Subject: Shelf-carrying robots for our hospital supply warehouses

Dear design office,

Our agency supplies the region's public hospitals. Pickers now walk to the shelves; we want the shelves brought to them. We are preparing a tender for a shelf-lifting warehouse mobile robot that drives under a shelf, lifts it, carries it to a picker and puts it back. We expect to buy 300 a year.

The shelves stay as they are. A full one weighs 600 kg, with its centre up to 1 m above the floor and up to 100 mm off the middle. It measures 1,450 x 1,100 mm outside, with 1,350 x 1,000 mm clear between its four legs, no low cross bars, and a flat underside 330 mm above the floor. The legs must travel at least 20 mm clear of the floor. Aisles and their crossings are 1.6 m wide. Code labels are fixed to the floor and under the middle of each shelf, and the robot must read both.

The floor is dry concrete with cardboard dust, joints up to 5 mm and ramps up to 3 %. We need at least 1.8 m/s empty and 1.3 m/s loaded, and an 8-hour shift on one charge from a 48 V supply, like our other trucks. It should recharge itself between shifts. People share the aisles, so ISO 3691-4 applies.

Our own staff will do the repairs. They must be able to push a dead robot out of an aisle, and change its battery with hand tools without stripping the covers. The workshop hoist takes 250 kg.

Price and running cost weigh equally in the award: we want a solid middle-class machine, neither the cheapest nor a showpiece. We know you as builders of machinery in small series. Steel moulds won't pay back at this number, and two fitters at a time will assemble each robot.

Kind regards,
Head of Warehouse Equipment

## Design

**What the shelf and aisle dictate**

The robot has to pass under 330 mm, so I set the lowered top at 310 mm. A 60 mm stroke raises it to 370 mm, which lifts the legs 40 mm.

The shelf's diagonal is 1.82 m and the crossing is 1.6 m wide, so a loaded robot can't turn its shelf there. Either the wheels steer in every direction or the body turns under a shelf that keeps its heading. Steered drives need two steering motors, where a turning plate needs one, and tall swivels. I choose two fixed drive wheels, steered by their speed difference, and a top plate that turns on its own. The body is 1,224 x 848 mm over the bumpers, with round ends. It turns in about 1,230 mm, measured over the key switch's open cap.

With a robot of some 225 kg, the loaded weight is 825 x 9.81 = 8.1 kN.

**Casters for the weight, springs for the grip**

With rigid wheels, a 3 % ramp foot would leave the middle pair about 390/2 x 0.03 = 6 mm in the air. A rocker chassis cures that and puts more weight on the drive wheels, but its cross shaft would run through the middle, where the lift and the cameras must be.

So four twin-wheel casters carry the load, and each drive wheel sits on a sprung swing arm with 10 mm of travel each way. The fitted spring gives 51.5 N/mm x 26 mm = 1,340 N. Through the arm that is 1,340 x 130/250 = 700 N at the tyre, and the drive's own weight brings it to about 870 N. With the load centred, a caster then carries (8,090 - 1,740)/4 = 1.6 kN on average, of its 3.9 kN. With the load 100 mm to one side and the robot braking, the worst one sees about 2.5 kN.

The price is grip. Loaded braking at 1.2 m/s² would take 825 x 1.2 = 990 N from 1,740 N of tyre load, a friction of 0.57, and more downhill. With the lift raised the robot therefore brakes at 0.5 m/s², which takes 413 N, and drives slower.

A 750 W servo of 2.39 Nm drives each wheel through a 15:1 right-angle reducer, which gives about 33 Nm after losses. On the ramp, 3 % slope and an assumed 2 % rolling drag need 8,090 x 0.05 = 405 N, or 20 Nm a wheel. At 3,000 rpm the 200 mm wheel runs at 2.1 m/s.

The arm is milled from 6061 plate, so that the axle and pivot bores come from one set-up. The tyre is polyurethane rubber cured onto a ductile iron centre, and the axle is 42CrMo4.

**A lift with an open middle**

One camera reads the floor code and another the shelf code, both on the centre line. A central screw would stand in their way. A scissor with 400 mm arms in the 200 mm of height available would need 6.5/tan 30° = 11 kN of push, and the play of its pins would let a tall shelf rock.

I use one 32 x 10 ball screw, 110 mm ahead of the centre. It hangs from a pair of angular-contact bearings and works in tension. Plate, rings and cage weigh about 59 kg, so it lifts 659 x 9.81 = 6.5 kN. That takes 6,500 x 0.01/(2π x 0.9) = 11.5 Nm at the screw. Through 25:1 it is about 0.5 Nm at a motor rated 1.27 Nm. The last stage is a pair of steel gears, because a broken belt there would part the brake from the load.

Four roller rails with one long block each take the tilting moment. With the load 100 mm aft and the robot pulling away at 1.2 m/s², that is about 1.9 kNm, or 475 Nm a block if they share it evenly. Each block bears 990 Nm. To make them share, one block on each side is clamped and the other is backed by a shim ground to the gap found.

**Holding the shelf's heading**

The plate turns on a four-point slewing ring with 120 outer teeth. A 20-tooth pinion and a 25:1 gearbox make 150:1 and about 170 Nm. A full shelf has 600 x (1.45² + 1.1²)/12 = 166 kgm², so it gains about 1 rad/s². The upper camera looks up through the ring and neither camera turns, so no cable crosses the turning joint.

The plate is 15 mm aluminium, pocketed to a 5 mm skin between ribs, with a rubber pad on top. A 10 mm aluminium ring between it and the slewing ring gives the shelf's legs the height that they need at the foot of a ramp.

**A welded floor under a machined lift**

At 300 a year, laser-cut and bent S235 suits the chassis: a 6 mm floor, two long ribs, two cross ribs and a bridge over each caster. With the shelf 100 mm to one side, one long rib takes about 5.2 kN. The casters stand 390 mm from the middle, so the rib has to bear 2,600 N x (390 - 115) mm = 715 Nm. Counted alone, without the floor plate, it sees 152 MPa of the steel's 235.

Welding distorts, and roller guides don't forgive that. The lift's walls, frames and platform are therefore milled aluminium, and they stand on two steel pads that are faced after welding. Closed wells round the casters and guards over the tyres keep floor dust out.

**Covers without steel moulds**

The side panels, recess liner, top cover and lift shroud are vacuum formed from ABS on single-sided moulds. Nose, tail and lamp lenses are sheet, bent hot, since each is a simple curve. The acrylic lenses are laser cut; the ABS is routed, as it chars under a laser.

**Energy, stopping and cables**

A 48 V, 30 Ah lithium iron phosphate battery holds 1,440 Wh. At an average of 180 W that is 8.0 hours. Copper contacts in the tail meet a charging dock, and a socket takes a hand charger.

A front safety scanner, two bumper edges and two stop buttons go straight to a bought safety controller. It lets the motors brake first, then removes torque and closes the brakes. Each two-axis servo drive sits on the aluminium plate above a swing arm, and the plate also cools it. Leads to the swing arms and the rising rotation motor have slack loops.

**Two fitters, and a dead robot**

One fitter builds the lift on the bench while the other fits casters and bumper rails to the chassis. The lift drops in on dowels, then come the power units, the drives, the other electrics and the covers.

For a battery change, the tail panel comes off as a door. The charging bracket and two clamps follow, and the battery slides out aft. Plate and top cover stay on. Four M10 threads in the plate take eyebolts for the hoist.

A button in the tail releases the wheel brakes, and a 24 V rescue supply can feed it if the battery is flat. That supply doesn't run the lift, so a raised shelf stays raised.

**Against the brief**

Two changes called for below are not in the model that follows yet: the larger battery with its wider tail door, and the lower sensor. Both must be in before it is released.

- 600 kg: met by static calculation for screw, guides, casters and ribs; load test to come. The strength of the pocketed plate and the fatigue of the ribs' welds must still be worked out before release.
- High, off-centre load: lengthways it tips at about 2.5 m/s², against 0.5 m/s² of braking. Sideways the inner casters lift at about 1.7 m/s², so with the lift raised the safety controller stops the robot if its wheels' speeds differ by more than 0.3 m/s. With the wheels 0.784 m apart, that allows 1.5 x 0.3/0.784 = 0.57 m/s² at full loaded speed; to be confirmed by test.
- Fit under the shelf: met, with 20 mm above and 76 mm each side.
- Legs 20 mm clear: 40 mm on a flat floor before anything bends; sag at the far legs to be tested. At the foot of a 3 % ramp the floor under the front legs, 370 mm ahead of the front casters' trailing wheels, is already 370 x 0.03 = 11 mm higher. That leaves 40 - 11 = 29 mm, so it is met there if the sag stays under 9 mm. Without the 10 mm ring under the plate it would be missed by about 1 mm.
- 1.6 m crossings: met; the turning body needs about 1,230 mm, and the shelf, when it travels crosswise, 1,450 mm.
- Reading both codes: clear view provided; to be tested.
- Speed: 2.1 m/s empty, where 1.8 is asked, and 1.5 m/s loaded, where 1.3 is asked: met by calculation. The safety controller stops the robot above 2.1 and 1.5 m/s, so it has to run a little slower than that.
- 5 mm joints: to be tested. 3 % ramps: met for torque and wheel travel. Loaded braking at 1.2 m/s² downhill would need a friction of (990 + 243)/1,740 = 0.71, too much to expect of a dusty floor. The 0.5 m/s² that is set needs (413 + 243)/1,740 = 0.38, to be tested there. The scanned field then reaches ahead of the shelf by 1.5²/(2 x 0.5) = 2.3 m of braking and 1.5 x 0.3 = 0.45 m for an assumed 0.3 s before it starts. The shelf's end is 0.2 m ahead of the scanner, so that takes about 2.9 m of the 4 m for which the scanner is specified. Stopping lasts 1.5/0.5 = 3.0 s, and the brakes close after 3.2 s.
- Dust: wells and guards fitted; to be tested.
- 8 hours on one charge at 48 V: missed. The 8.0 hours need a new battery run quite flat; an aged one falls short and has to charge between jobs. To do the shift at 80 % of its capacity with a tenth in reserve, the battery must hold 1,440/(0.8 x 0.9) = 2,000 Wh, or 42 Ah, if a trial shift bears out the 180 W. That adds some 6 kg and, as only the width can grow, takes the battery from 220 to 220 x 42/30 = 308 mm. The tail door, the side panels' edges beside it, and its posts with isolator and fuse block have still to be laid out for that width.
- Self-charging: provided; to be tested with the dock.
- ISO 3691-4: missed as it stands. The scan plane is some 240 mm up and passes over a person lying down; the bumpers protect only at creep speed. It needs a lower sensor, whose place in the nose, view past the bumper and link to the safety controller have still to be worked out. Reverse is held to 0.1 m/s, as no scanner looks aft. Even carried lengthways, a shelf leaves (1.6 - 1.1)/2 = 0.25 m at each side of an aisle, where the standard asks 0.5 m beside people. How such aisles are zoned, and how fast the robot may drive there, has to be settled with the buyer.
- Pushing a dead robot: brake release provided; the force with a full shelf is to be tested.
- Battery change: met with the 30 Ah battery, which is 220 mm wide and passes between tail posts about 234 mm apart.
- 250 kg hoist: the target is 200 kg, but the sum of the assemblies is about 226 kg, or 232 kg with the larger battery. Both are under 250 kg, but the heavier by less than a tenth, with the lower sensor still to add; to be weighed.
- 300 a year without steel moulds, two fitters: met for the covers; the tyres still need one small mould, which must be aluminium rather than steel. Assembly time to be tested.
- Middle price: not costed. Running cost: not worked out either; it needs the lives of battery, tyres and guides, and the hours of service, before the tender.

design.py (build123d, millimetres) builds the pieces and their assembly, and ends with product, the parts list, where each made piece names the folder of its shop programs. Its other words: bodies: what moves as one, the first standing still; joins: how the copies of a body hold; joints: a tree, each at 0 in the pose drawn; stops: copies that meet at the end of a range; couples: gears, screws, belts and cables; rolls: how it runs on the floor; springs: their two ends; cables: drawn only; order: each copy with the way it comes from, and how far; show: about six seconds of the product at work; along: threaded on before the wire is fixed; carries: the load of its use; yearly: how many are made in a year; spec: the ratings, loads, sizes and flows of such a product; turn: leaves its place by turning; drives: what moves each axis; tools: tool points with their payload; unit: two parts of one bought reducer or screw. Part 1 of 4:

FILE: design.py
"""Shelf-lifting warehouse robot: four casters, two sprung drive wheels, a ball-screw lift and a slewing top plate.

The origin lies on the floor between the drive wheels; the nose points to -x, the left side to -y.
"""
import functools
import math

from build123d import *


def sin(a): return math.sin(math.radians(a))
def cos(a): return math.cos(math.radians(a))
def tan(a): return math.tan(math.radians(a))
def grid(x, y, at=(0, 0)): return [(at[0] + i * x, at[1] + j * y) for i in (-1, 1) for j in (-1, 1)]
def round_about(d, n, first=0, at=(0, 0)): return [(at[0] + d / 2 * cos(first + 360 * k / n), at[1] + d / 2 * sin(first + 360 * k / n)) for k in range(n)]


# ---------------------------------------------------------------- standard sizes
PITCH = {3: 0.5, 4: 0.7, 5: 0.8, 6: 1, 8: 1.25, 10: 1.5}
CLEAR = {3: 3.4, 4: 4.5, 5: 5.5, 6: 6.6, 8: 9}
COUNTERBORE = {5: (10, 8), 6: (11, 7), 8: (14, 9)}
STANDOFF_HOLE, BOARD_T, LEAD_IN = 4.2, 1.6, 0.5
LARGE_WASHER = (6.4, 18, 1.6)  # ISO 7093, M6
LOCATING_NOTCH, LOCATING_LUG = (3.2, 13), (2.9, 12.7)  # IEC 60947-5-1, at a 22 hole: width, and reach from its centre
CLINCH = {4: (5.4, 7.9), 5: (6.4, 8.7)}  # self-clinching nuts: hole, body
KEYS, KEY_PLAY = {14: (5, 2), 18: (6, 2.5), 19: (6, 2.5), 20: (6, 2.5), 25: (8, 3)}, 0.3  # DIN 6885, by shaft: width, and height above the shaft
END_WASHER = {5: (5.5, 18, 2), 6: (6.6, 25, 2)}
DOWEL, DOWEL_OUT, DOWEL_BORE, DOWEL_HOLE, DOWEL_DEPTH = (8, 18), 6, 7.98, 8.02, 15  # pressed into the bore, a sliding fit in the hole
DIAMOND_HEAD, DIAMOND = 7.9, (3, 5.2)  # a diamond pin's head across its lands; half diagonals of its flats

# ---------------------------------------------------------------- skin
END_R, HALF_W, CORNER_R, WALL = 604, 416, 110, 3
CORNER_Y = HALF_W - CORNER_R
CORNER_X = math.sqrt((END_R - CORNER_R) ** 2 - CORNER_Y ** 2)
CORNER_A = math.degrees(math.atan2(CORNER_Y, CORNER_X))
LAMP_Z, HEM_Z, LAMP_A = 43, 66, (15.8, 16.7, 38)
LOW_Z, LOW_BEVEL = 184, (24, 8)  # top of the panels beside the recess; height and depth of their bevel
HIGH_Z, HIGH_BEVEL, CREASE_R, CREASE_RISE = 251, (20, 12), 12, (70, 15)  # the crease rises toward the seam over the wheel: length and height
STEP_X, SEAM, ARCH_R, ARCH_RISE, TRIM_R = (-320, -283), 12, 105, 8, 4
NOSE_A, NOSE_BEVEL, NOSE_R, NOSE_Z, NOSE_LAP = (12.5, 19), 28, 591, (33, 186), 8
NOSE_WINDOW, NOSE_WINDOW_Z, NOSE_SCOOP, BEZEL = (94, 28), 84, ((64, 62), (51, 102)), (7.4, (50, 114))  # the scoop round the window: half width and height, at its foot and head
NOSE_SCREW_A, NOSE_SCREW_Z = 9, 56
TAIL_Z, TAIL_STOP_Z, TAIL_CONTROLS = (43, 241), 190, {"stop": 0, "release": 5.5, "socket": -9}
DOOR_A, DOOR_SCREW_Z, ISOLATOR_HOLE = 14, (120, 218), 26
POCKET_A, POCKET_R, POCKET_Z, POCKET_U = 27, 584, (85, 141), (-88, -62, 76)
POCKET_FLARE, POCKET_CORNER, POCKET_EDGE = {"top": 30, "bottom": 18, "nose": 42, "corner": 25}, 3, 6
CONTROLS, CONTROL_Z, CONTROL_T = {"button": (-46, 19), "stop": (2, 22), "key": (56, 22)}, 113, 1.5
KEY_CAP, KEY_CAP_DROP = (25, 5), 27
PANEL_SCREW = (126, 78)
LIP_INSET, COVER_DRAFT, COVER_EDGE_R, RIM_Z, RIM_W, FLOOR_Z, ROOF_Z = 16.5, 3, 8, 190, 20, 176, 271
APEX_X, APEX_LEAN, SHOULDER_LEAN = -442, 6, 30
COVER_JOINT, COVER_LIP_Z, SHROUD_GAP = -270, 228, 4
SHROUD, SHROUD_Z, SHROUD_SCREWS, GEAR_GAP = (532, 402, 40), (215, 286), grid(160, 118), 3
BUMPER_Z, BUMPER_OUT, BUMPER_END, BUMPER_RAIL_Z = (20, 40), 11, 265, 33
BUMPER_SCREW_A, BUMPER_SCREW_X = (6, 28), 300
PLATE_R, PLATE_W, PLATE_CORNER, PLATE_Z, PLATE_T, PLATE_EDGE = 578, 830, 100, 293, 15, 1.5
PLATE_WINDOW, PLATE_WINDOW_X = (48, 76), -450
PLATE_SKIN, PLATE_RIB, PLATE_RIM, PLATE_RIBS, PLATE_POCKET_R, PLATE_RINGS, PLATE_EYE = 5, 22, 14, 12, 12, (135, 270, 385), 120
PAD, PAD_T, PANE_T, PANE_LAP = (800, 812), 2, 3, 8
HOIST_THREADS, HOIST_COLLAR = round_about(470, 4, 45), 30  # for four DIN 580 M10 eyebolts
SCANNER_X, SCANNER_PLATE, SCANNER_PLATE_T, SCANNER_BACK = -518, (90, 104, 13), 4, (52, 44, 43)
SCANNER_PLATE_SCREWS, SCANNER_SCREWS, SCANNER_LEAD, SCANNER_LEAD_HOLE = grid(22, 41, (8, 0)), [(-10, -20), (-10, 20)], (15, 0), 16

# ---------------------------------------------------------------- chassis
BASE_Z, BASE_T = 24, 6
BASE_TOP = BASE_Z + BASE_T
SKIRT_T, SKIRT_Z, SKIRT_STEP_A, SKIRT_HUMP = 3, (20, 42, 74, 229), 16.5, (142, 112)
SKIRT_WINDOW_A, SKIRT_WINDOW_Z, BUMPER_LEAD_A = (18, 37), (48, 61), 14.5
RIB_T, RIB_Y, RIB_TOP, CROSS_X, RIB_HOLE, RIB_HOLE_PITCH = 6, 176, 100, 288, 24, 58
CASTER_X, CASTER_Y, CASTER_H, CASTER_WELL, CASTER_D, CASTER_TRAIL = 390, 274, 127, 184, 100, 35
CASTER_PLATE, CASTER_SCREWS, CASTER_TREAD, CASTER_TWIN = (102, 6), grid(40, 40), (25, 2.5), 18.5  # tread: width and crown
BRIDGE_T, BRIDGE_R, BRIDGE_ENDS = 6, 8, (-58, CASTER_X - CROSS_X - RIB_T)
BRIDGE_HALF, BRIDGE_TOP = CASTER_WELL / 2 + BRIDGE_T, CASTER_H + BRIDGE_T
BRIDGE_POST_X, BRIDGE_POST_Y = (-42, 75), 69
WELL_T, WELL_HALF, WELL_FACE, WELL_TONGUE, WELL_Z = 2, 95, 21, (68, 30), (98, 130)  # the wall and lid that shut a caster bridge's outer end
SILL_X, SILL_V, SILL_T, SILL_SCREW = 146, 276, 4, (29, 35)
SILL_AT = ((SILL_X + CROSS_X) / 2, 227)
LIFT_PAD, FLOOR_EYE, NUT_WELL, FLOOR_CAP, WHEEL_NOTCH = (26, 4), 100, 90, (110, 2), 360
LUG, LUG_HOLE, LUG_SPACER = (20, 50, 20, 3), 38, 60  # width, reach, height, wall
LUG_Z = BASE_TOP + LUG_SPACER
LUG_SIDE_X, LUG_TOP_X, LUG_POCKET_U, LUG_REAR_A, LUG_NOSE_A = (-270, 205), 152, -70, 21, 9
NOSE_BRACKET, NOSE_FOOT_X = (26, 20, 34), -17
TAIL_POST, TAIL_POST_T, TAIL_POST_U, TAIL_POST_FEET = (42, 60, 198), 5, 20, [(-30, -18), (-30, 18)]  # foot, width and height; the door's spacers stand off its middle
TAIL_POST_R, TAIL_UNIT_Z, TAIL_WINDOW, TAIL_EARS = NOSE_R - WALL - LUG_SPACER - 0.05, 176, (36, 60), [(0, -41), (0, 41)]

# ---------------------------------------------------------------- drive unit: v is the distance from the centre plane
WHEEL_R, TYRE_BORE, WHEEL_V = 100, 160, (367, 417)
HUB_D, CAP_D, CAP_T, CAP_SCREWS = 131, 114, 3, round_about(102, 3, 90)
WEB_V, WHEEL_PILOT, WHEEL_SCREWS = (392, 402), 40, round_about(62, 6)
WHEEL_BEARING = (30, 62, 16)  # 6206; the bearings' journals (k6) and seats (H7) are drawn at their nominal sizes
BEARING_V, HOUSING_D, HOUSING_V, HOUSING_FLANGE = (318, 352), 76, (312, 378), (110, 8)
SEAL, SEAL_V, AXLE_FLANGE, AXLE_END, AXLE_KEY = (38, 62, 7), 371, (78, 380), (25, 225), (8, 7, 50, 262)  # DIN 6885 key: width, height, length, place
CARRIAGE_V, CARRIAGE_R, ARM_TOP, SWING = (306, 350), 12, 90, 2.3
PIVOT, PIVOT_D, PIVOT_PLAY, PIVOT_GROOVE = (250, 65), 25, 0.1, (23, 6)
PIVOT_BLOCK, PIVOT_SCREW_X, PIVOT_SEAT = (56, 61, 20), 19, PIVOT_D + 0.02
BUSH_D, BUSH_L, BUSH_FLANGE = 32, 20, (39, 3.5)  # ISO 2795
CARRIAGE_OUTLINE = [(-61, 42), (277, 42), (277, ARM_TOP), (61, ARM_TOP), (61, 150), (30, 190), (-5, 190), (-61, 150)]
SPRING_X, SPRING_V, SPRING = 120, sum(CARRIAGE_V) / 2, {"wire": 7, "outer": 46, "active_coils": 8, "free_length": 130}  # 51.5 N/mm, 1340 N as fitted
SEAT_D, SEAT_T, SEAT_SPIGOT, SEAT_BOSS, SEAT_GRIP = 45, 3, (31, 11), (12, 7), 0.04
INCLINE, FLANGE_PCD = 10, 94
HOUSING_SCREWS, REDUCER_SCREWS = round_about(FLANGE_PCD, 4), round_about(FLANGE_PCD, 4, 45)
REDUCER, REDUCER_NECK, WHEEL_RATIO = 90, 84, 15
ENCODER, ENCODER_SCREWS, ENCODER_MAGNET = (44, 18), [(0, -32), (0, 32)], (13, 8, 12)  # the magnet is an M8 screw: across its head, head, thread
POST_D, POST_AT, POST_TOP, POST_THREAD = 20, ((70, 198), (145, 392)), 200, (8, 30)
GUARD_T, GUARD_V, GUARD_FOOT, GUARD_SCREW = 2, (362, 407), (131, 377), (122, 392)
SHELF_T, SHELF_HALF, SHELF_V, SHELF_NOTCH = 8, 166, (184, 406), 75  # the drive unit's fixed top plate
SHELF_TOP = POST_TOP + SHELF_T
SPRING_L, SOCKET_NOTCH = POST_TOP - ARM_TOP - 2 * SEAT_T, (125, (238, 292))  # the notch over the wheel motor's socket: from x, between two v
SHELF_SPACER, SERVO_DRIVE, SERVO_DRIVE_V = (152, 224), (200, 110, 34), 270
SERVO_DRIVE_SCREWS = grid(80, SERVO_DRIVE[1] / 2 + 6)
WHEEL_MOTOR = {"size": 80, "length": 140, "pilot": 70, "pcd": 90, "screw": 6, "shaft": 19, "out": 35, "flange": 10}  # 750 W servo flange
AXIS_MOTOR = {"size": 60, "length": 112, "pilot": 50, "pcd": 70, "screw": 5, "shaft": 14, "out": 30, "flange": 8}  # 400 W servo flange

# ---------------------------------------------------------------- lift and turntable
STROKE, OVERRUN, SLAB = 60, 1, 20
WALL_Y, WALL_HALF, WALL_EAR, WALL_GROOVE, WALL_Z, DECK_Z = 139, 230, (152, 212), 11, BASE_TOP + LIFT_PAD[1], 180
DECK_TOP = DECK_Z + SLAB
WALL_FOOT_X, WALL_HEAD_X, WALL_DOWEL_X, WALL_WINDOW = (-150, -50, 50, 150), (-125, 0, 125), 125, (110, 80, 75)
DECK_HALF, DECK_TONGUE, DECK_SLOT = 142, (-262, 64), (-176, 35)
LOWER_Z, CAGE_HALF, CAGE_NOTCH, CAGE_EYE = 43, (215, 110), (172, 38), 110
FRAME_T, FRAME_GROOVE, FRAME_GAP, FRAME_WINDOW = 30, 2, 155, (180, 26)
FRAME_Y, FRAME_Z = CAGE_HALF[1] - FRAME_T / 2, LOWER_Z + SLAB
FRAME_HEAD_X, FRAME_DOWEL_X = (-203, -164, 164, 203), (137, 177)  # dowels in the foot, and in the head
RAIL, RAIL_X, RAIL_Z, RAIL_HOLES = (23, 23.6, 180), 190, 52, range(20, 180, 30)  # size 25 roller rail
BLOCK, BLOCK_STEEL, BLOCK_Z, BLOCK_SCREWS, BLOCK_CLAMP = (48, 40, 114.4), 81, 172, grid(17.5, 25), (30, 6)  # its long block
RAIL_PLAY, BLOCK_PLAY = 0.1, 0.5  # rails and blocks lie against the inner flanks of their seats
SHIM, SHIM_HOOK, RAIL_RELIEF = (10, 80, 1.8), (18, 6), 1  # the shim is ground to the gap that it finds, 1.6 to 2
PLATFORM_Z, PLATFORM_END, PLATFORM_HALF, PLATFORM_EYE = 233, (256, 48), 150, 200
SCREW_X, SCREW_D, SCREW_LEAD, SCREW_FOOT = -110, 32, 10, 29
FRAME_FOOT_X = (*FRAME_HEAD_X, SCREW_X, -SCREW_X)
NUT, NUT_FLANGE, NUT_FLATS = (50, 62), (80, 12), 62  # 3210 ball nut, DIN 69051-5 form B
NUT_SCREWS = [p for k, p in enumerate(round_about(65, 8, 0, (SCREW_X, 0))) if k % 4]  # hole pattern 1: two groups of three, 45 degrees apart
SCREW_BEARING, SCREW_BEARING_Z = (25, 52, 15), 162  # 7205
SCREW_SEAT_TOP = SCREW_BEARING_Z + 2 * SCREW_BEARING[2]
SCREW_HOUSING, SCREW_HOUSING_FLANGE, SCREW_HOUSING_SCREWS = (66, 44, 156), (100, 12), round_about(84, 4, 45)
LIFT_GEARBOX = {"flange": 60, "body": 59, "length": 56, "pilot": 50, "pcd": 70, "screw": 5, "collar": 17, "seat": 4, "shaft": 14, "out": 25, "end": 5, "ratio": 10}  # end: the shaft's DIN 332-2 thread
TURN_GEARBOX = {"flange": 90, "body": 80, "length": 86, "pilot": 80, "pcd": 100, "screw": 6, "collar": 25, "seat": 4, "shaft": 20, "out": 40, "end": 6, "ratio": 25}
SCREW_END = {"collar": 22, "seat": 203, "shaft": 18, "out": 225, "end": 6}
SCREW_GEAR = {"module": 2, "teeth": 75, "backlash": 0.1, "hub": (36, 10.5), "face": 12, "on": SCREW_END}
LIFT_PINION = {"module": 2, "teeth": 30, "backlash": 0.1, "hub": (28, 7.5), "face": 14, "on": LIFT_GEARBOX}
LIFT_MOTOR_X = SCREW_X - SCREW_GEAR["module"] * (SCREW_GEAR["teeth"] + LIFT_PINION["teeth"]) / 2
MOTOR_PLATE, MOTOR_PLATE_SCREWS, MOTOR_PLATE_DOWELS = (92, 124, 8), grid(32, 50), [(0, -50), (0, 50)]
REST_POSTS, REST_D = [(-70, -95), (-70, 95)], 25
CAMERA, CAMERA_SCREW = (60, 38), 38
MODULE, RING_TEETH, PINION_TEETH, ROOT_R = 3, 120, 20, 0.4  # the root radius is in modules
PINION = {"module": MODULE, "teeth": PINION_TEETH, "backlash": 0.25, "hub": (40, 19), "face": 25, "on": TURN_GEARBOX}
PINION_X = MODULE * (RING_TEETH + PINION_TEETH) / 2
RING_BORE, RING_RACE, RING_RECESS, RING_Z, RING_TOP = 220, 280, 2, 257, 283
RISER = (344, 284, PLATE_Z - RING_TOP)  # the ring under the top plate: outside, bore, thickness
RING_SCREWS, PLATE_SCREWS = round_about(245, 12, 15), round_about(320, 12, 15)
HOME, HOME_L, HOME_HOLE, MAGNET_SEAT, SENSOR_L = (200, 61), 66, 12.5, 10.1, 56
NUT_SEAT, RING_SEAT, LIFT_GEARBOX_SEAT, TURN_GEARBOX_SEAT = NUT[0] + 0.05, RING_RACE + 0.1, LIFT_GEARBOX["pilot"] + 0.03, TURN_GEARBOX["pilot"] + 0.03
SWITCH_AT, SWITCH_FEET, SWITCH_GAP, SWITCH_SET = (236, -58), [(34, -13), (34, 13)], 2, 3
FLAG_X, FLAG, FLAG_T, FLAG_SCREWS = 220, (32, 30, 20), 2, [(-22, -8), (-22, 8)]

# ---------------------------------------------------------------- electrics
TRAY_T, LAMP_T, GROMMET = 3, 2, (10, 14, 18, 0.8)  # grommet: bore, groove, lips across and thick
CONTROL_TRAY, CONTROL_TRAY_X, CONTROL_TRAY_SCREWS = (140, 340, 20), -390, grid(60, 152)
COMPUTER, COMPUTER_Y, COMPUTER_SCREWS = (100, 130, 48), -80, grid(56, 40)
CONTROL_BOARD, CONTROL_BOARD_Y, CONTROL_BOARD_SCREWS = (110, 140), 72, grid(50, 65)
POWER_TRAY, POWER_BOARD, POWER_BOARD_SCREWS = (100, 136, 20), (120, 60), grid(55, 25)
STANDOFF = 10
CONTROL_PLUGS = {
    **{name: (-46, 14 * (k - 2.5)) for k, name in enumerate(("safety", "front left lamp", "speaker", "front right lamp", "mode button", "right button"))},
    **{name: (46, 14 * k) for k, name in enumerate(("home switch", "release", "rear right lamp", "rescue"))}, "rear left lamp": (46, -42),
    **dict(zip(("computer", "supply", "left drive", "right drive"), grid(20, 60)))}
POWER_PLUGS = {name: (24 * (k - 1.5), 21) for k, name in enumerate(("precharge", "converter", "key", "fuse block"))}
SAFETY, SAFETY_AT, SAFETY_SCREWS = (150, 45, 80), (-172, -335), [(-82, 0), (82, 0)]
SAFETY_PLUGS = {name: (18 * (k // 2 - 3.5), 12 - 24 * (k % 2)) for k, name in enumerate(
    ("left stop", "reset", "scanner", "front bumper", "control board", "left drive", "right drive", "precharge", "contactor", "rear bumper", "tail stop",
     "lower switch", "right encoder", "upper switch", "left encoder"))}
CONVERTER, CONVERTER_AT, CONVERTER_SCREWS = (74, 74, 32), (-208, 345), [(-45, 0), (45, 0)]
SILL_EARS, FUSE_BLOCK, STUD = [(0, -SILL_SCREW[1]), (0, SILL_SCREW[1])], (56, 70, 34), (14, 12)  # a terminal under its boot: across, high
FUSE_STUDS = {name: (19 * (k % 2 - 0.5), 21 * (1 - k // 2)) for k, name in enumerate(("feed", "right drive", "left drive", "bus", "power board", "contactor"))}
ISOLATOR, ISOLATOR_NECK, STUD_ASIDE = (48, 48, 54), 11, 14
RESISTOR, RESISTOR_SCREWS = (40, 120, 20), [(0, -BRIDGE_POST_Y), (0, BRIDGE_POST_Y)]
LAMP_BOARD, LAMP_BOARD_R, LED_ROW, LAMP_BOARD_SCREWS, LAMP_FEET = (170, 24), 582.5, 7, [(-60, 0), (60, 0)], [(-12, -9), (-12, 9)]
LAMP_BOARD_Z = sum(SKIRT_WINDOW_Z) / 2 - LED_ROW  # the LEDs face the middle of the skirt's window
LAMP_BRACKET_R = LAMP_BOARD_R - 8
STAND_X, STAND_FEET = -558, [(x, y) for x in (20, 60) for y in (-62, 62)]
DEPTH_CAMERA, DEPTH_CAMERA_SCREW = (25, 90, 25), 22.5
SPEAKER_AT, SPEAKER_SCREW = (-510, -135), 31
BATTERY, BATTERY_X, CLAMP_Y, CLAMP_T, CLAMP_FOOT = (200, 220, 170), 422, 90, 2, 16
BATTERY_SPACER, BATTERY_BLOCK, BATTERY_BLOCK_Z = 20, (20, 130, 26), 90  # the tray stands higher than skirt and bumper; the terminals look aft
CLAMP_PAD, CLAMP_PAD_X, CLAMP_SQUEEZE = (20, 36, 3), 70, 1
CLAMP_SCREWS = grid(BATTERY[0] / 2 + CLAMP_FOOT, CLAMP_Y)
CHARGE_X, CHARGE_Z, CHARGE_BLOCK, CHARGE_FEET = 575, 85, (136, 50, 19), [(-19, -45), (-19, 45)]
CONTACT, CONTACT_Y, CHARGE_SCREW_Y, TERMINAL = (42, 36, 6), 27, 59, (8, 12, 24)  # ring terminal: its barrel across, from, to
CONTACT_SHANK, CONTACT_HOLE, CONTACT_COLLAR = 14, 14.5, (20, 4)  # the copper post behind each contact

UP, DOWN = (Align.CENTER, Align.CENTER, Align.MIN), (Align.CENTER, Align.CENTER, Align.MAX)
FLIP, HALF_TURN = Rot(180, 0, 0), Rot(0, 0, 180)


# ================================================================ features
def over(points, z=0):
    """Places on a face that looks up."""
    return [Pos(x, y, z) for x, y in points]


def under(points, z=0):
    return [Pos(x, y, z) * FLIP for x, y in points]


def drilled(places, d, depth):
    with Locations(*places):
        Cylinder(d / 2, depth, align=DOWN, mode=Mode.SUBTRACT)


def tapped(places, d, depth):
    """A blind thread, with its core hole three pitches and 1 mm deeper."""
    drilled(places, d, depth)
    drilled(places, d - PITCH[d], depth + 3 * PITCH[d] + 1)


def counterbored(places, d, depth):
    drilled(places, CLEAR[d], depth)
    drilled(places, *COUNTERBORE[d])


def coned(places, d, mouth):
    with Locations(*places):
        Cone(d / 2, mouth / 2, (mouth - d) / 2, align=DOWN, mode=Mode.SUBTRACT)


def countersunk(places, d, depth):
    drilled(places, CLEAR[d], depth)
    coned(places, CLEAR[d], 2.24 * d)


def seat(places, d, depth):
    """A bore with a lead-in."""
    drilled(places, d, depth)
    coned(places, d, d + 2 * LEAD_IN)


def notched(places, d, depth):
    """A switch's hole, with the notch that keeps it from turning."""
    drilled(places, d, depth)
    with Locations(*places):
        Box(*LOCATING_NOTCH, depth, align=(Align.CENTER, Align.MIN, Align.MAX), mode=Mode.SUBTRACT)


def block(size, at, align=UP, mode=Mode.ADD):
    with Locations(at):
        Box(*size, align=align, mode=mode)


def rod(d, length, at=(0, 0, 0), mode=Mode.ADD):
    with Locations(at):
        Cylinder(d / 2, length, align=UP, mode=mode)


def flank(start, steps, side, edge=LEAD_IN):
    """The (r, z) of a turned piece's outside (side 1) or bore (side -1) from steps of (diameter, up to z), with its edges broken."""
    points = []
    for k, (d, end) in enumerate(steps):
        r, begin = d / 2, steps[k - 1][1] if k else start
        for z, way, other in ((begin, 1, steps[k - 1][0] if k else None), (end, -1, steps[k + 1][0] if k + 1 < len(steps) else None)):
            broken = d and edge and (other is None or side * (d - other) > 2 * edge)
            points += [(r - side * edge, z), (r, z + way * edge)][::way] if broken else [(r, z)]
    return points


def turned(start, outside, inside=None, edge=LEAD_IN):
    with BuildSketch(Plane.XZ) as section:
        Polygon(*flank(start, outside, 1, edge), *flank(start, inside or [(0, outside[-1][1])], -1, edge)[::-1], align=None)
    revolve(section.sketch, Axis.Z)


def folded(line, t, width, r=None):
    """Sheet along a middle line of (x, z), bent at an inner radius of r, or else of its thickness."""
    with BuildSketch(Plane.XZ) as section:
        with BuildLine():
            FilletPolyline(*line, radius=(r or t) + t / 2)
            offset(amount=t / 2, side=Side.BOTH)
        make_face()
        for end, before in ((line[0], line[1]), (line[-1], line[-2])):
            with Locations(Pos(*end) * Rot(0, 0, math.degrees(math.atan2(end[1] - before[1], end[0] - before[0])))):
                Rectangle(t, 2 * t, align=(Align.MIN, Align.CENTER), mode=Mode.SUBTRACT)
    extrude(section.sketch, amount=width / 2, both=True)


def mirrored(shape, plane=Plane.XZ):
    with BuildPart() as part:
        add(shape.mirror(plane))
    return part.part


def gear_outline(module, teeth, thinner=0.0, first=0.0):
    """Involute teeth of 20 degrees; the first stands at that angle."""
    pitch = module * teeth / 2
    base, root, tip = pitch * cos(20), pitch - 1.25 * module, pitch + module
    involute = lambda r: math.degrees(math.tan(a := math.acos(min(base / r, 1))) - a)
    half = lambda r: math.degrees((math.pi * module / 2 - thinner) / (2 * pitch)) + involute(pitch) - involute(r)
    low, at, edges = base if base > root + module / 2 else root, lambda r, a: (r * cos(a), r * sin(a)), []
    for k in range(teeth):
        a = first + 360 * k / teeth
        for s in (-1, 1):
            edges.append(Edge.make_three_point_arc(*(at(r, a + s * half(r)) for r in (low, (low + tip) / 2, tip))))
            edges += [Edge.make_line(at(root, a + s * half(low)), at(low, a + s * half(low)))] if low > root else []
        edges.append(Edge.make_three_point_arc(*(at(tip, a + s * half(tip)) for s in (-1, 0, 1))))
        edges.append(Edge.make_three_point_arc(*(at(root, b) for b in (a + half(low), a + 180 / teeth, a + 360 / teeth - half(low)))))
    return Face(Wire(edges))


# ================================================================ skin
def plan(inset, z=0):
    """The body's outline, so far inside the side panels."""
    r, c, w, mid = END_R - inset, CORNER_R - inset, HALF_W - inset, (90 + CORNER_A) / 2
    quarter, edges = [(r * cos(CORNER_A), r * sin(CORNER_A)), (CORNER_X + c * cos(mid), CORNER_Y + c * sin(mid)), (CORNER_X, w)], []
    for s in (1, -1):
        up, down = [(s * x, s * y, z) for x, y in quarter], [(s * x, -s * y, z) for x, y in quarter[::-1]]
        edges += [Edge.make_three_point_arc(*down), Edge.make_three_point_arc(down[-1], (s * r, 0, z), up[0]), Edge.make_three_point_arc(*up), Edge.make_line(up[-1], (-s * CORNER_X, s * w, z))]
    return Wire(edges)


def hull(*rows):
    """A solid through the outline at rows of (inset, z)."""
    return Solid.make_loft([plan(*row) for row in rows], ruled=True)


def polar(r, a, z=0):
    return Vector(-r * cos(a), -r * sin(a), z)


def facing(a, r=0, u=0, z=0):
    """An upright plane that looks outward, a degrees from the nose toward the left side; its x runs toward the left corner, its y up."""
    along = Vector(sin(a), -cos(a), 0)
    return Plane(origin=polar(r, a, z) + along * u, x_dir=along, z_dir=polar(1, a))


def beyond(point, normal):
    return Plane(origin=point, z_dir=normal) * Solid.make_box(1600, 1600, 800, Plane((-800, -800, 0)))


def sector(radii, angles, heights):
    corners = [polar(radii[i], angles[0], heights[j]) for i, j in ((0, 0), (1, 0), (1, 1), (0, 1))]
    return Solid.revolve(Face(Wire.make_polygon(corners)), angles[1] - angles[0], Axis.Z)


def bevelled(top, bevel, wall):
    high, deep = bevel
    crease = top - high - wall * math.tan(math.atan2(deep, high) / 2)
    solid = hull((wall, 0), (wall, crease), (wall + 2 * deep, crease + 2 * high))
    return solid.fillet(CREASE_R - wall, solid.edges().filter_by_position(Axis.Z, crease - 0.1, crease + 0.1))


NOSE_FOOT, NOSE_HEAD = polar(END_R - LOW_BEVEL[1], NOSE_A[0], LAMP_Z), polar(END_R - LOW_BEVEL[1], NOSE_A[1], LOW_Z)
NOSE_OUT = polar(1, sum(NOSE_A) / 2)
NOSE_ACROSS = (NOSE_HEAD - NOSE_FOOT).cross(NOSE_OUT).normalized()  # from the nose across the panel's edge


def pocket_outline(out, wall=0):
    """The control pocket, so far out from its floor; a negative wall gives the room inside it."""
    grow = {k: out * tan(a) + wall / cos(a) for k, a in POCKET_FLARE.items()}
    z0, z1 = POCKET_Z[0] - grow["bottom"], POCKET_Z[1] + grow["top"]
    lean = (POCKET_U[1] - POCKET_U[0]) / (POCKET_Z[1] - POCKET_Z[0])
    left = lambda z: POCKET_U[0] + lean * (z - POCKET_Z[0]) - grow["nose"] * math.hypot(1, lean)
    return [(left(z0), z0), (POCKET_U[2] + grow["corner"], z0), (POCKET_U[2] + grow["corner"], z1), (left(z1), z1)]


def crease_peak(wall):
    """The blend over the wheel, where the side's flat face rises into its bevel."""
    crease = HIGH_Z - HIGH_BEVEL[0]
    foot, peak, edge = Vector(-CREASE_RISE[0], -HALF_W, crease), Vector(0, -HALF_W, crease + CREASE_RISE[1]), Vector(0, HIGH_BEVEL[1] - HALF_W, HIGH_Z)
    up = (peak - foot).cross(edge - foot).normalized()
    wedge = (Solid.make_box(300, 30, 90, Plane((-150, wall - HALF_W, crease - 30))) - beyond(foot - up * wall, up)).solid()
    return wedge.fillet(POCKET_EDGE - wall, wedge.edges().sort_by_distance(peak)[:1])


@functools.cache
def panel_body(front, wall):
    """The solid under a side panel's outer face, or, with its wall, under its inner face."""
    bevel = NOSE_OUT * cos(NOSE_BEVEL) - NOSE_ACROSS * sin(NOSE_BEVEL)
    with BuildPart() as part:
        add(bevelled(HIGH_Z, HIGH_BEVEL, wall))
        if front:
            step, lean = Vector(STEP_X[1] - STEP_X[0], 0, HIGH_Z - LOW_Z).normalized(), math.degrees(math.atan2(*HIGH_BEVEL[::-1]))
            way = Vector(0, -cos(lean), 0) + Vector(-step.Z, 0, step.X) * sin(lean)
            add(beyond(Vector(STEP_X[0], -HALF_W + LOW_BEVEL[1], LOW_Z) - way * wall, way), mode=Mode.SUBTRACT)
            split(bisect_by=Plane.YZ.offset(-CORNER_X + 5))
            add(bevelled(LOW_Z, LOW_BEVEL, wall))
        add(crease_peak(wall))
        add(beyond(NOSE_FOOT - bevel * wall, bevel), mode=Mode.SUBTRACT)
        add(hull((HIGH_BEVEL[1] + 2 + wall, 0), (HIGH_BEVEL[1] + 2 + wall, 300)))
        block((800, 600, 280), (-300, -200, 10), mode=Mode.INTERSECT)
        if front:
            for out in (-wall, 25):
                with BuildSketch(facing(POCKET_A, POCKET_R + out)):
                    fillet(Polygon(*pocket_outline(out, wall), align=None).vertices(), POCKET_CORNER + 1.15 * wall)
            loft(ruled=True, mode=Mode.SUBTRACT)
            fillet([e for e in part.edges(Select.NEW) if plan(wall, (e @ 0.5).Z).distance_to(e @ 0.5) < 0.01], POCKET_EDGE - wall)
    return part.part


def nose_edge(z):
    return NOSE_FOOT + (NOSE_HEAD - NOSE_FOOT) * ((z - LAMP_Z) / (LOW_Z - LAMP_Z))


TAB_FOOT, TAB_HEAD = polar(END_R, LAMP_A[0], LAMP_Z), polar(END_R, LAMP_A[1], HEM_Z)  # the edge of the tab beside the lamp


def end_trim(front):
    """A side panel's outline, seen from the end of the robot."""
    top = LOW_Z if front else HIGH_Z
    with BuildSketch() as outline:
        Polygon((-450, HEM_Z), *((p.Y, p.Z) for p in (TAB_HEAD, TAB_FOOT, NOSE_FOOT, nose_edge(top))), (-450, top), align=None)
    return outline.sketch


def side_trim(front):
    """The same from the side, with half of the wheel arch."""
    top = [(STEP_X[1], HIGH_Z), (STEP_X[0], LOW_Z), (-700, LOW_Z)] if front else [(-700, HIGH_Z)]
    with BuildSketch() as outline:
        Polygon((-700, HEM_Z), (-SEAM / 2, HEM_Z), (-SEAM / 2, HIGH_Z), *top, align=None)
        if front:
            fillet(outline.vertices().sort_by_distance(top[1])[0], TRIM_R)
        with Locations((0, WHEEL_R)):
            SlotCenterToCenter(2 * ARCH_RISE, 2 * ARCH_R, rotation=90, mode=Mode.SUBTRACT)  # taller by the wheel's travel
    return outline.sketch


@functools.cache
def side_panel(front):
    with BuildPart() as trim:
        with BuildSketch(Plane.YZ.offset(-CORNER_X - 40)):
            add(end_trim(front))
        extrude(amount=-250)
        with BuildSketch(Plane.XZ.offset(CORNER_Y + 40)):
            add(side_trim(front))
        extrude(amount=100)
    with BuildPart() as part:
        add(panel_body(front, 0))
        add(panel_body(front, WALL), mode=Mode.SUBTRACT)
        add(trim.part, mode=Mode.INTERSECT)
        drilled([Pos(-PANEL_SCREW[0], -HALF_W, PANEL_SCREW[1]) * Rot(90, 0, 0)], CLEAR[4], WALL)
        for u, d in CONTROLS.values() if front else ():
            drilled([facing(POCKET_A, POCKET_R, u, CONTROL_Z).location], d + 1, WALL)
    return part.part


def make_front_left_panel(): return side_panel(True)
def make_front_right_panel(): return mirrored(side_panel(True))
def make_rear_right_panel(): return side_panel(False)
def make_rear_left_panel(): return mirrored(side_panel(False))


def cover_hull(wall, foot):
    return hull(*((LIP_INSET + wall + (z - FLOOR_Z) * tan(COVER_DRAFT), z) for z in (foot, ROOF_Z - wall)))


def recess_plan(z, wall):
    """What lies ahead of the recess's V-shaped rear wall at that height."""
    k = (z - RIM_Z) / (HIGH_Z - RIM_Z)
    apex, side = APEX_X + APEX_LEAN * k + 1.05 * wall, STEP_X[0] - 5 + SHOULDER_LEAN * k + 1.15 * wall
    far = apex + (side - apex) * 450 / (HALF_W - LIP_INSET)
    return Wire.make_polygon([(apex, 0, z), (far, 450, z), (-700, 450, z), (-700, -450, z), (far, -450, z)])


@functools.cache
def liner_body(wall):
    rim, deep = LIP_INSET + RIM_W - wall * tan(22.5), RIM_Z - FLOOR_Z
    with BuildPart() as recess:
        add(hull((rim + deep, FLOOR_Z - wall), (rim - 5, RIM_Z - wall + 5)))
        block((1600, 1000, 200), (0, 0, RIM_Z - wall))
        fillet(recess.edges(Select.NEW), CREASE_R - wall)
        fillet(recess.faces().sort_by(Axis.Z)[0].edges(), WALL + wall)
        add(Solid.make_loft([recess_plan(z, wall) for z in (FLOOR_Z - 10, ROOF_Z + 10)], ruled=True), mode=Mode.INTERSECT)
    with BuildPart() as part:
        add(cover_hull(wall, FLOOR_Z - 20))
        split(bisect_by=Plane.YZ.offset(COVER_JOINT + 20), keep=Keep.BOTTOM)
        add(recess.part, mode=Mode.SUBTRACT)
        lip = part.faces().filter_by(lambda f: abs(f.normal_at().Z - sin(COVER_DRAFT)) < 0.001).edges()
        roof, vee = part.faces().sort_by(Axis.Z)[-1].edges(), part.faces().filter_by(lambda f: f.geom_type != GeomType.PLANE and 0.1 < f.normal_at().Z < 0.5).edges()
        outer = [e for e in lip if (e @ 0.5).Z > FLOOR_Z and (e @ 0.5).X < COVER_JOINT + 19 and lip.count(e) == 1]
        fillet(ShapeList({*outer, *(e for e in vee if e in roof or vee.count(e) > 1)}).sort_by_distance((-900, -700, 0)), COVER_EDGE_R - wall)
    return part.part


LINER_SCREWS = [(x - CASTER_X, s * (CASTER_Y - BRIDGE_POST_Y)) for x in BRIDGE_POST_X for s in (-1, 1)]
COVER_SCREWS = grid(*SHELF_SPACER) + [(-x, y) for x, y in LINER_SCREWS[:2]]


def make_recess_liner():
    with BuildPart() as part:
        add(liner_body(0))
        add(liner_body(WALL), mode=Mode.SUBTRACT)
        split(bisect_by=Plane.XY.offset(FLOOR_Z - WALL))
        split(bisect_by=Plane.YZ.offset(COVER_JOINT - 0.5), keep=Keep.BOTTOM)
        drilled(over(LINER_SCREWS[:2], FLOOR_Z) + over(LINER_SCREWS[2:], ROOF_Z), CLEAR[6], WALL)
        drilled([Pos(SCANNER_X, 0, 0) * p for p in over(SCANNER_PLATE_SCREWS, FLOOR_Z)], CLEAR[5], WALL)
        drilled([Pos(SCANNER_X, 0, FLOOR_Z) * Pos(*SCANNER_LEAD)], SCANNER_LEAD_HOLE, WALL)
    return part.part


@functools.cache
def top_cover_body(wall):
    with BuildPart() as part:
        add(cover_hull(wall, COVER_LIP_Z - 20))
        fillet(part.faces().sort_by(Axis.Z)[-1].edges(), COVER_EDGE_R - wall)
        split(bisect_by=Plane.YZ.offset(COVER_JOINT - 20))
    return part.part


def cover_opening():
    """Open toward the liner."""
    with BuildSketch() as outline:
        with Locations((-SHROUD[2], 0)):
            RectangleRounded(SHROUD[0] + 2 * (SHROUD_GAP + SHROUD[2]), SHROUD[1] + 2 * SHROUD_GAP, SHROUD[2] + SHROUD_GAP)
    return outline.sketch


def make_top_cover():
    with BuildPart() as part:
        add(top_cover_body(0))
        add(top_cover_body(WALL), mode=Mode.SUBTRACT)
        split(bisect_by=Plane.XY.offset(COVER_LIP_Z))
        split(bisect_by=Plane.YZ.offset(COVER_JOINT + 0.5))
        with BuildSketch(Plane.XY.offset(ROOF_Z)):
            add(cover_opening())
        extrude(amount=-WALL, mode=Mode.SUBTRACT)
        drilled(over(COVER_SCREWS, ROOF_Z), CLEAR[6], WALL)
    return part.part


@functools.cache
def shroud_body(wall):
    rim, top = SHROUD_Z
    with BuildPart() as part:
        for z in (rim - 20, top - wall):
            inset = wall + (z - rim) * tan(COVER_DRAFT)
            with BuildSketch(Plane.XY.offset(z)):
                RectangleRounded(SHROUD[0] - 2 * inset, SHROUD[1] - 2 * inset, SHROUD[2] - inset)
        loft(ruled=True)
        fillet(part.faces().sort_by(Axis.Z)[-1].edges(), COVER_EDGE_R - wall)
    return part.part


def make_lift_shroud():  # rises with the lift, and keeps fingers from guides and gears
    rim, top = SHROUD_Z
    with BuildPart() as part:
        add(shroud_body(0))
        add(shroud_body(WALL), mode=Mode.SUBTRACT)
        split(bisect_by=Plane.XY.offset(rim))
        with BuildSketch(Plane.XY.offset(top)) as opening:
            for x, teeth in ((0, RING_TEETH), (PINION_X, PINION_TEETH)):
                with Locations((x, 0)):
                    Circle(MODULE * (teeth / 2 + 1) + GEAR_GAP)
            fillet(opening.vertices().filter_by(lambda v: abs(v.Y) > 1), 5)
        extrude(amount=-WALL, mode=Mode.SUBTRACT)
        drilled(over([HOME], top), HOME_HOLE + GEAR_GAP, WALL)
        drilled(over(SHROUD_SCREWS, top), CLEAR[6], WALL)
    return part.part


def end_panel(heights, lap, window):
    """window: half its width and its height, at its foot and at its head."""
    with BuildPart() as part:
        add(sector((NOSE_R - WALL, NOSE_R), (-30, 30), heights))
        edge = beyond(NOSE_FOOT + NOSE_ACROSS * lap, NOSE_ACROSS)
        add([edge, edge.mirror(Plane.XZ)], mode=Mode.SUBTRACT)
        with BuildSketch(facing(0, NOSE_R)):
            fillet(Polygon(*window, *((-u, z) for u, z in window[::-1]), align=None).vertices(), 5)
        extrude(amount=-20, mode=Mode.SUBTRACT)
    return part.part


NOSE_SCREWS = [facing(s * NOSE_SCREW_A, NOSE_R, 0, NOSE_SCREW_Z).location for s in (-1, 1)]
DOOR_HOLES = [facing(s * DOOR_A, NOSE_R, 0, z).location for s in (-1, 1) for z in DOOR_SCREW_Z]


def make_nose_panel():
    with BuildPart() as part:
        add(end_panel(NOSE_Z, NOSE_LAP, NOSE_SCOOP))
        drilled(NOSE_SCREWS, CLEAR[4], 10)
    return part.part


def make_camera_bezel():
    with BuildPart() as part:
        add(sector((NOSE_R - 2 * WALL, NOSE_R - WALL), (-BEZEL[0], BEZEL[0]), BEZEL[1]))
        with BuildSketch(facing(0, NOSE_R, 0, NOSE_WINDOW_Z)):
            RectangleRounded(*NOSE_WINDOW, 5)
        extrude(amount=-20, mode=Mode.SUBTRACT)
    return part.part


def make_tail_panel():  # the door to fuses and battery: it passes between the side panels once the isolator's handle is out
    with BuildPart() as part:
        add(end_panel(TAIL_Z, 0, [((CHARGE_BLOCK[0] + 3) / 2, CHARGE_Z + s * (CHARGE_BLOCK[1] + 3) / 2) for s in (-1, 1)]))
        notched([facing(a, NOSE_R, 0, TAIL_STOP_Z).location for a in TAIL_CONTROLS.values()], CONTROLS["stop"][1] + 0.5, 10)
        drilled([facing(-DOOR_A - math.degrees(TAIL_POST_U / NOSE_R), NOSE_R, 0, TAIL_UNIT_Z).location], ISOLATOR_HOLE, 10)
        drilled(DOOR_HOLES, CLEAR[6], 10)
    return part.part


def make_left_lens():
    view = facing(LAMP_A[1], END_R - 10)
    flat = lambda a, z: tuple(view.to_local_coords(polar(END_R, a + 0.12, z)))[:2]
    with BuildPart() as part:
        with BuildSketch(view) as outline:
            Polygon(flat(LAMP_A[0], LAMP_Z), (300, LAMP_Z), (300, HEM_Z - 0.6), flat(LAMP_A[1], HEM_Z - 0.6), align=None)
            fillet(outline.vertices().sort_by_distance(flat(LAMP_A[1], HEM_Z))[0], TRIM_R)
        extrude(amount=80, both=True)
        add(sector((END_R - WALL, END_R), (10, LAMP_A[2]), (0, 100)), mode=Mode.INTERSECT)
    return part.part


def make_right_lens(): return mirrored(make_left_lens())


def make_control_panel():
    with BuildPart() as part:
        with BuildSketch() as outline:
            Polygon(*pocket_outline(0, -1), align=None)
            fillet(outline.vertices(), 2)
        extrude(amount=CONTROL_T)
        for name, (u, d) in CONTROLS.items():
            (drilled if name == "button" else notched)([Pos(u, CONTROL_Z, CONTROL_T)], d + 0.4, CONTROL_T)
    return part.part


def make_lug():
    width, reach, height, t = LUG
    with BuildPart() as part:
        with BuildSketch(Plane.XZ):
            Polygon((0, 0), (reach, 0), (reach, t), (t, t), (t, height), (0, height), align=None)
        extrude(amount=width / 2, both=True)
        drilled([Pos(LUG_HOLE, 0, t)], CLEAR[6], t)
    return part.part


def plate_outline(inset=0):
    with BuildSketch() as outline:
        Circle(PLATE_R - inset)
        Rectangle(3 * PLATE_R, PLATE_W - 2 * inset, mode=Mode.INTERSECT)
        fillet(outline.vertices().filter_by(lambda v: abs(v.Y) > 1), PLATE_CORNER - inset)
    return outline.sketch


def make_top_plate():
    with BuildPart() as part:
        extrude(plate_outline(), amount=PLATE_T)
        chamfer(part.faces().sort_by(Axis.Z)[-1].edges(), PLATE_EDGE)
        with BuildSketch():  # pockets between the ribs
            add(plate_outline(PLATE_RIM + PLATE_POCKET_R))
            Circle(PLATE_RINGS[1] + PLATE_POCKET_R, mode=Mode.SUBTRACT)
            with Locations(*(Rot(0, 0, 360 * (k + 0.5) / PLATE_RIBS) for k in range(PLATE_RIBS // 2))):
                Rectangle(3 * PLATE_R, PLATE_RIB + 2 * PLATE_POCKET_R, mode=Mode.SUBTRACT)
            with Locations((-PLATE_RINGS[2], 0), (PLATE_RINGS[2], 0)):
                Rectangle(PLATE_RIB + 2 * PLATE_POCKET_R, 2 * PLATE_RINGS[2], mode=Mode.SUBTRACT)
            offset(amount=PLATE_POCKET_R)
            Circle(PLATE_RINGS[0])
        extrude(amount=PLATE_T - PLATE_SKIN, mode=Mode.SUBTRACT)
        with BuildSketch():
            Circle(PLATE_EYE / 2)
            with Locations((PLATE_WINDOW_X, 0)):
                RectangleRounded(*PLATE_WINDOW, 4)
        extrude(amount=PLATE_T, mode=Mode.SUBTRACT)
        countersunk(over(PLATE_SCREWS, PLATE_T), 8, PLATE_T)
        drilled(over(HOIST_THREADS, PLATE_T), 10, PLATE_T)
        drilled(under([HOME]), MAGNET_SEAT, 3)
    return part.part


def make_riser_ring():  # lifts the plate, so that the shelf's legs clear the foot of a ramp
    outside, bore, thick = RISER
    with BuildPart() as part:
        turned(0, [(outside, thick)], [(bore, thick)])
        drilled(over(PLATE_SCREWS, thick), CLEAR[8], thick)
    return part.part


def make_grip_pad():
    with BuildPart() as part:
        with BuildSketch():
            Rectangle(*PAD)
            add(plate_outline((PLATE_W - PAD[1]) / 2 - 1), mode=Mode.INTERSECT)
            Circle(PLATE_EYE / 2 + 5, mode=Mode.SUBTRACT)
        extrude(amount=PAD_T)
        drilled(over(PLATE_SCREWS, PAD_T), 20, PAD_T)
        drilled(over(HOIST_THREADS, PAD_T), HOIST_COLLAR, PAD_T)
    return part.part


def make_front_pane():
    with BuildPart() as part:
        with BuildSketch():
            RectangleRounded(*(s + 2 * PANE_LAP for s in PLATE_WINDOW), 5)
        extrude(amount=PANE_T)
    return part.part


def make_camera_pane():
    with BuildPart() as part:
        rod(PLATE_EYE + 2 * PANE_LAP, PANE_T)
    return part.part


def make_scanner_plate():
    with BuildPart() as part:
        with BuildSketch():
            with Locations((SCANNER_PLATE[2], 0)):
                RectangleRounded(*SCANNER_PLATE[:2], 18)
        extrude(amount=SCANNER_PLATE_T)
        drilled(over(SCANNER_PLATE_SCREWS, SCANNER_PLATE_T), CLEAR[5], SCANNER_PLATE_T)
        drilled(over([SCANNER_LEAD], SCANNER_PLATE_T), 14, SCANNER_PLATE_T)
        countersunk(under(SCANNER_SCREWS), 4, SCANNER_PLATE_T)
    return part.part


# ================================================================ chassis
def lug_at(plane, z=LUG_Z):
    """A lug's place against a wall that looks outward as the plane does."""
    return Plane(origin=plane.origin + Vector(0, 0, z), x_dir=-plane.z_dir, z_dir=(0, 0, 1)).location


def standing(a, r, u=0):
    """A bracket's place on the base plate; its x looks outward."""
    return Plane(origin=facing(a, r, u, BASE_TOP).origin, x_dir=polar(1, a), z_dir=(0, 0, 1)).location


def side_lug(x, s, z):
    return lug_at(Plane(origin=(x, s * (HALF_W - WALL), 0), z_dir=(0, s, 0)), z)

def panel_lugs(end, s):
    """The three lugs of the panel at that end (-1 front) and side (-1 left): at its tip, low on its side, and by the wheel."""
    tip = facing(-s * POCKET_A, POCKET_R - WALL, -s * LUG_POCKET_U) if end < 0 else facing(180 + s * LUG_REAR_A, END_R - WALL - 0.1)
    return [lug_at(tip), side_lug(LUG_SIDE_X[end > 0], s, LUG_Z), side_lug(end * LUG_TOP_X, s, SHELF_TOP)]


QUARTERS = [(-1, -1), (-1, 1), (1, -1), (1, 1)]
LUGS = [p for q in QUARTERS for p in panel_lugs(*q)] + [lug_at(facing(s * LUG_NOSE_A, NOSE_R - WALL - 0.1)) for s in (-1, 1)]
LUG_FEET = [p * Pos(LUG_HOLE, 0, -LUG_SPACER) for p in LUGS if p.position.Z < SHELF_TOP - 1]
CORNER_ANGLES = [POCKET_A, -POCKET_A, 180 - POCKET_A, 180 + POCKET_A]
LAMP_BRACKETS, NOSE_BRACKETS = [standing(a, LAMP_BRACKET_R) for a in CORNER_ANGLES], [standing(s * NOSE_SCREW_A, NOSE_R - WALL - 0.1) for s in (-1, 1)]
TAIL_POSTS = [standing(180 + s * DOOR_A, TAIL_POST_R, s * TAIL_POST_U) for s in (-1, 1)]
TAIL_POST_SCREWS = [on * p for on in TAIL_POSTS for p in over(TAIL_POST_FEET)]
CONTROL_TRAY_ON, POWER_TRAY_ON, STAND_ON = Pos(CONTROL_TRAY_X, 0, BASE_TOP), Pos(SILL_AT[0], -SILL_AT[1], RIB_TOP), Pos(STAND_X, 0, BASE_TOP)
SWITCH_BRACKET_ON, CHARGE_BRACKET_ON, BATTERY_ON = Pos(*SWITCH_AT, BASE_TOP), Pos(CHARGE_X, 0, BASE_TOP), Pos(BATTERY_X, 0, BASE_TOP + BATTERY_SPACER)
BATTERY_FEET = [BATTERY_ON * p for p in over(CLAMP_SCREWS, -BATTERY_SPACER)]
SAFETY_ON, CONVERTER_ON = over([SAFETY_AT, CONVERTER_AT], BASE_TOP)
UNIT_SCREWS = [on * p for on, holes in ((SAFETY_ON, SAFETY_SCREWS), (CONVERTER_ON, CONVERTER_SCREWS)) for p in over(holes)]
FOOT_SCREWS = [on * Pos(x, y, 0) for on, holes in ((CONTROL_TRAY_ON, CONTROL_TRAY_SCREWS), (STAND_ON, STAND_FEET),
               (SWITCH_BRACKET_ON, SWITCH_FEET), (CHARGE_BRACKET_ON, CHARGE_FEET)) for x, y in holes] + [on * Pos(NOSE_FOOT_X, 0, 0) for on in NOSE_BRACKETS]
LAMP_FOOT_SCREWS = [on * Pos(x, y, 0) for on in LAMP_BRACKETS for x, y in LAMP_FEET]
SPEAKER_SCREWS = [Pos(*SPEAKER_AT, BASE_TOP) * Pos(s * SPEAKER_SCREW, 0, 0) for s in (-1, 1)]
POSTS = [(k * x, s * v) for s in (-1, 1) for x, v in POST_AT for k in (-1, 1)]
PIVOT_V = [v + s * (BUSH_FLANGE[1] + PIVOT_PLAY + PIVOT_BLOCK[2] / 2) for v, s in zip(CARRIAGE_V, (-1, 1))]
PIVOT_BLOCKS = [(PIVOT[0], s * v) for s in (-1, 1) for v in PIVOT_V]
PIVOT_FEET = [(x + k * PIVOT_SCREW_X, y) for x, y in PIVOT_BLOCKS for k in (-1, 1)]
WALL_FEET = [(x, s * (WALL_Y + SLAB / 2)) for s in (-1, 1) for x in WALL_FOOT_X]
WALL_HEADS = [(x, s * (WALL_Y + SLAB / 2)) for s in (-1, 1) for x in WALL_HEAD_X]
WALL_DOWELS = [(s * WALL_DOWEL_X, -s * (WALL_Y + SLAB / 2)) for s in (1, -1)]


def make_base_plate():
    with BuildPart() as part:
        with BuildSketch(Plane.XY.offset(BASE_Z)):
            add(Face(plan(WALL + SKIRT_T + 0.1)))
            with Locations((0, HALF_W), (0, -HALF_W)):
                RectangleRounded(2 * ARCH_R, 2 * (HALF_W - WHEEL_NOTCH), 8, mode=Mode.SUBTRACT)
        extrude(amount=BASE_T)
        drilled(over(grid(CASTER_X, CASTER_Y), BASE_TOP), CASTER_WELL, BASE_T)
        drilled(over([(0, 0)], BASE_TOP), FLOOR_EYE, BASE_T)
        drilled(over([(SCREW_X, 0)], BASE_TOP), NUT_WELL, BASE_T)
        drilled(over(POSTS + WALL_FEET + PIVOT_FEET, BASE_TOP), CLEAR[8], BASE_T)
        drilled(over(WALL_DOWELS + PIVOT_BLOCKS, BASE_TOP), DOWEL_HOLE, BASE_T)
        drilled(over([SPEAKER_AT] + round_about(26, 6, 0, SPEAKER_AT), BASE_TOP), 7, BASE_T)
        drilled([CONTROL_TRAY_ON * Pos(x, y + COMPUTER_Y, 0) for x, y in COMPUTER_SCREWS], 4, BASE_T)
        drilled(FOOT_SCREWS + LAMP_FOOT_SCREWS + SPEAKER_SCREWS + UNIT_SCREWS + over(grid(*GUARD_SCREW), BASE_TOP), 5, BASE_T)
        drilled(LUG_FEET + TAIL_POST_SCREWS + BATTERY_FEET, 6, BASE_T)
    return part.part


def bumper_screws(a):
    """On the skirt's face, round the end that lies a degrees from the nose."""
    ends = [facing(s * k, END_R - WALL, 0, BUMPER_RAIL_Z) for k in BUMPER_SCREW_A for s in (-1, 1)]
    sides = [facing(s * 90, HALF_W - WALL, -s * BUMPER_SCREW_X, BUMPER_RAIL_Z) for s in (-1, 1)]
    return [Rot(0, 0, a) * p.location for p in ends + sides]


def make_skirt():
    foot, lip, hem, hump = SKIRT_Z
    with BuildPart() as part:
        with BuildSketch(Plane.XY.offset(foot)):
            add(Face(plan(WALL), [plan(WALL + SKIRT_T)]))
        extrude(amount=hem - foot)
        split(bisect_by=Plane.XZ.offset(0.25))
        with BuildSketch(Plane.XZ.offset(HALF_W - WALL)):
            Polygon((-SKIRT_HUMP[0], hem), (SKIRT_HUMP[0], hem), (SKIRT_HUMP[1], hump), (-SKIRT_HUMP[1], hump), align=None)
        extrude(amount=-SKIRT_T)
        with BuildSketch(Plane.XZ.offset(HALF_W)):
            with Locations((0, WHEEL_R + ARCH_RISE - 100)):
                SlotCenterToCenter(200, 2 * ARCH_R, rotation=90)
        extrude(amount=-20, mode=Mode.SUBTRACT)
        cuts = [sector((END_R - 20, END_R), (-1, SKIRT_STEP_A), (lip, hem)), sector((END_R - 20, END_R), SKIRT_WINDOW_A, SKIRT_WINDOW_Z)]
        add(cuts + [c.mirror(Plane.YZ) for c in cuts], mode=Mode.SUBTRACT)
        drilled([p for p in bumper_screws(0) + bumper_screws(180) if p.position.Y < 0], 3, SKIRT_T + 1)
        drilled([facing(90, HALF_W - WALL, s * PANEL_SCREW[0], PANEL_SCREW[1]).location for s in (-1, 1)], CLINCH[4][0], SKIRT_T)
        drilled([facing(BUMPER_LEAD_A, END_R - WALL, 0, BUMPER_RAIL_Z + 1).location], 7, SKIRT_T + 1)
    return part.part


def rib(*steps):
    """steps: from the middle outward, how far each reaches and the height of its top."""
    right = [(x, top - BASE_TOP) for (start, _), (end, top) in zip([(0, 0), *steps], steps) for x in (start, end)][1:] + [(steps[-1][0], 0)]
    with BuildPart() as part:
        with BuildSketch() as outline:
            Polygon(*right[::-1], *((-x, y) for x, y in right), align=None)
            if corners := outline.vertices().filter_by(lambda v: abs(v.X) < steps[-1][0] - 1):
                fillet(corners, BRIDGE_R)
            with Locations((0, (RIB_TOP - BASE_TOP) / 2)), GridLocations(RIB_HOLE_PITCH, 0, 5, 1):
                Circle(RIB_HOLE / 2, mode=Mode.SUBTRACT)
        extrude(amount=RIB_T)
    return part.part


def make_long_rib(): return rib((CROSS_X, RIB_TOP))


def make_cross_rib():  # from skirt to skirt; its cheeks shut the caster bridges' inner ends
    return rib((RIB_Y, RIB_TOP), (CASTER_Y + BRIDGE_HALF, BRIDGE_TOP), (HALF_W - WALL - SKIRT_T - 0.1, SKIRT_Z[2]))


SILL_LINE = [(RIB_Y + RIB_T - SILL_AT[1], RIB_TOP - SILL_T / 2), *((SILL_V - SILL_T / 2 - SILL_AT[1], z) for z in (RIB_TOP - SILL_T / 2, BASE_TOP))]
WELL_ROOT, WELL_REACH = WELL_T / 2 - BRIDGE_ENDS[0], CASTER_WELL / 2 + WELL_T
WELL_LINE = [(-WELL_HALF, WELL_ROOT), (-WELL_FACE, WELL_REACH - WELL_T / 2), (WELL_FACE, WELL_REACH - WELL_T / 2), (WELL_HALF, WELL_ROOT)]
LID_LINE = [(-WELL_REACH, WELL_Z[0] + WELL_T / 2), (-WELL_ROOT, WELL_Z[0] + WELL_T / 2), (-WELL_ROOT, WELL_Z[1])]
BRIDGE_LINE = [(s * (BRIDGE_HALF - BRIDGE_T / 2), z) for s, z in ((-1, BASE_TOP), (-1, CASTER_H + BRIDGE_T / 2), (1, CASTER_H + BRIDGE_T / 2), (1, BASE_TOP))]


def make_sill():  # the shelf of the power board or the contactor
    with BuildPart() as part:
        folded(SILL_LINE, SILL_T, CROSS_X - SILL_X)
        drilled(over(grid(*SILL_SCREW[::-1]), RIB_TOP), 5, SILL_T)
    return part.part


def make_well_wall():  # with bridge, cross rib and lid, a closed tub round the caster
    with BuildPart() as part:
        folded(WELL_LINE, WELL_T, WELL_Z[0] - BASE_TOP)
    return part.part
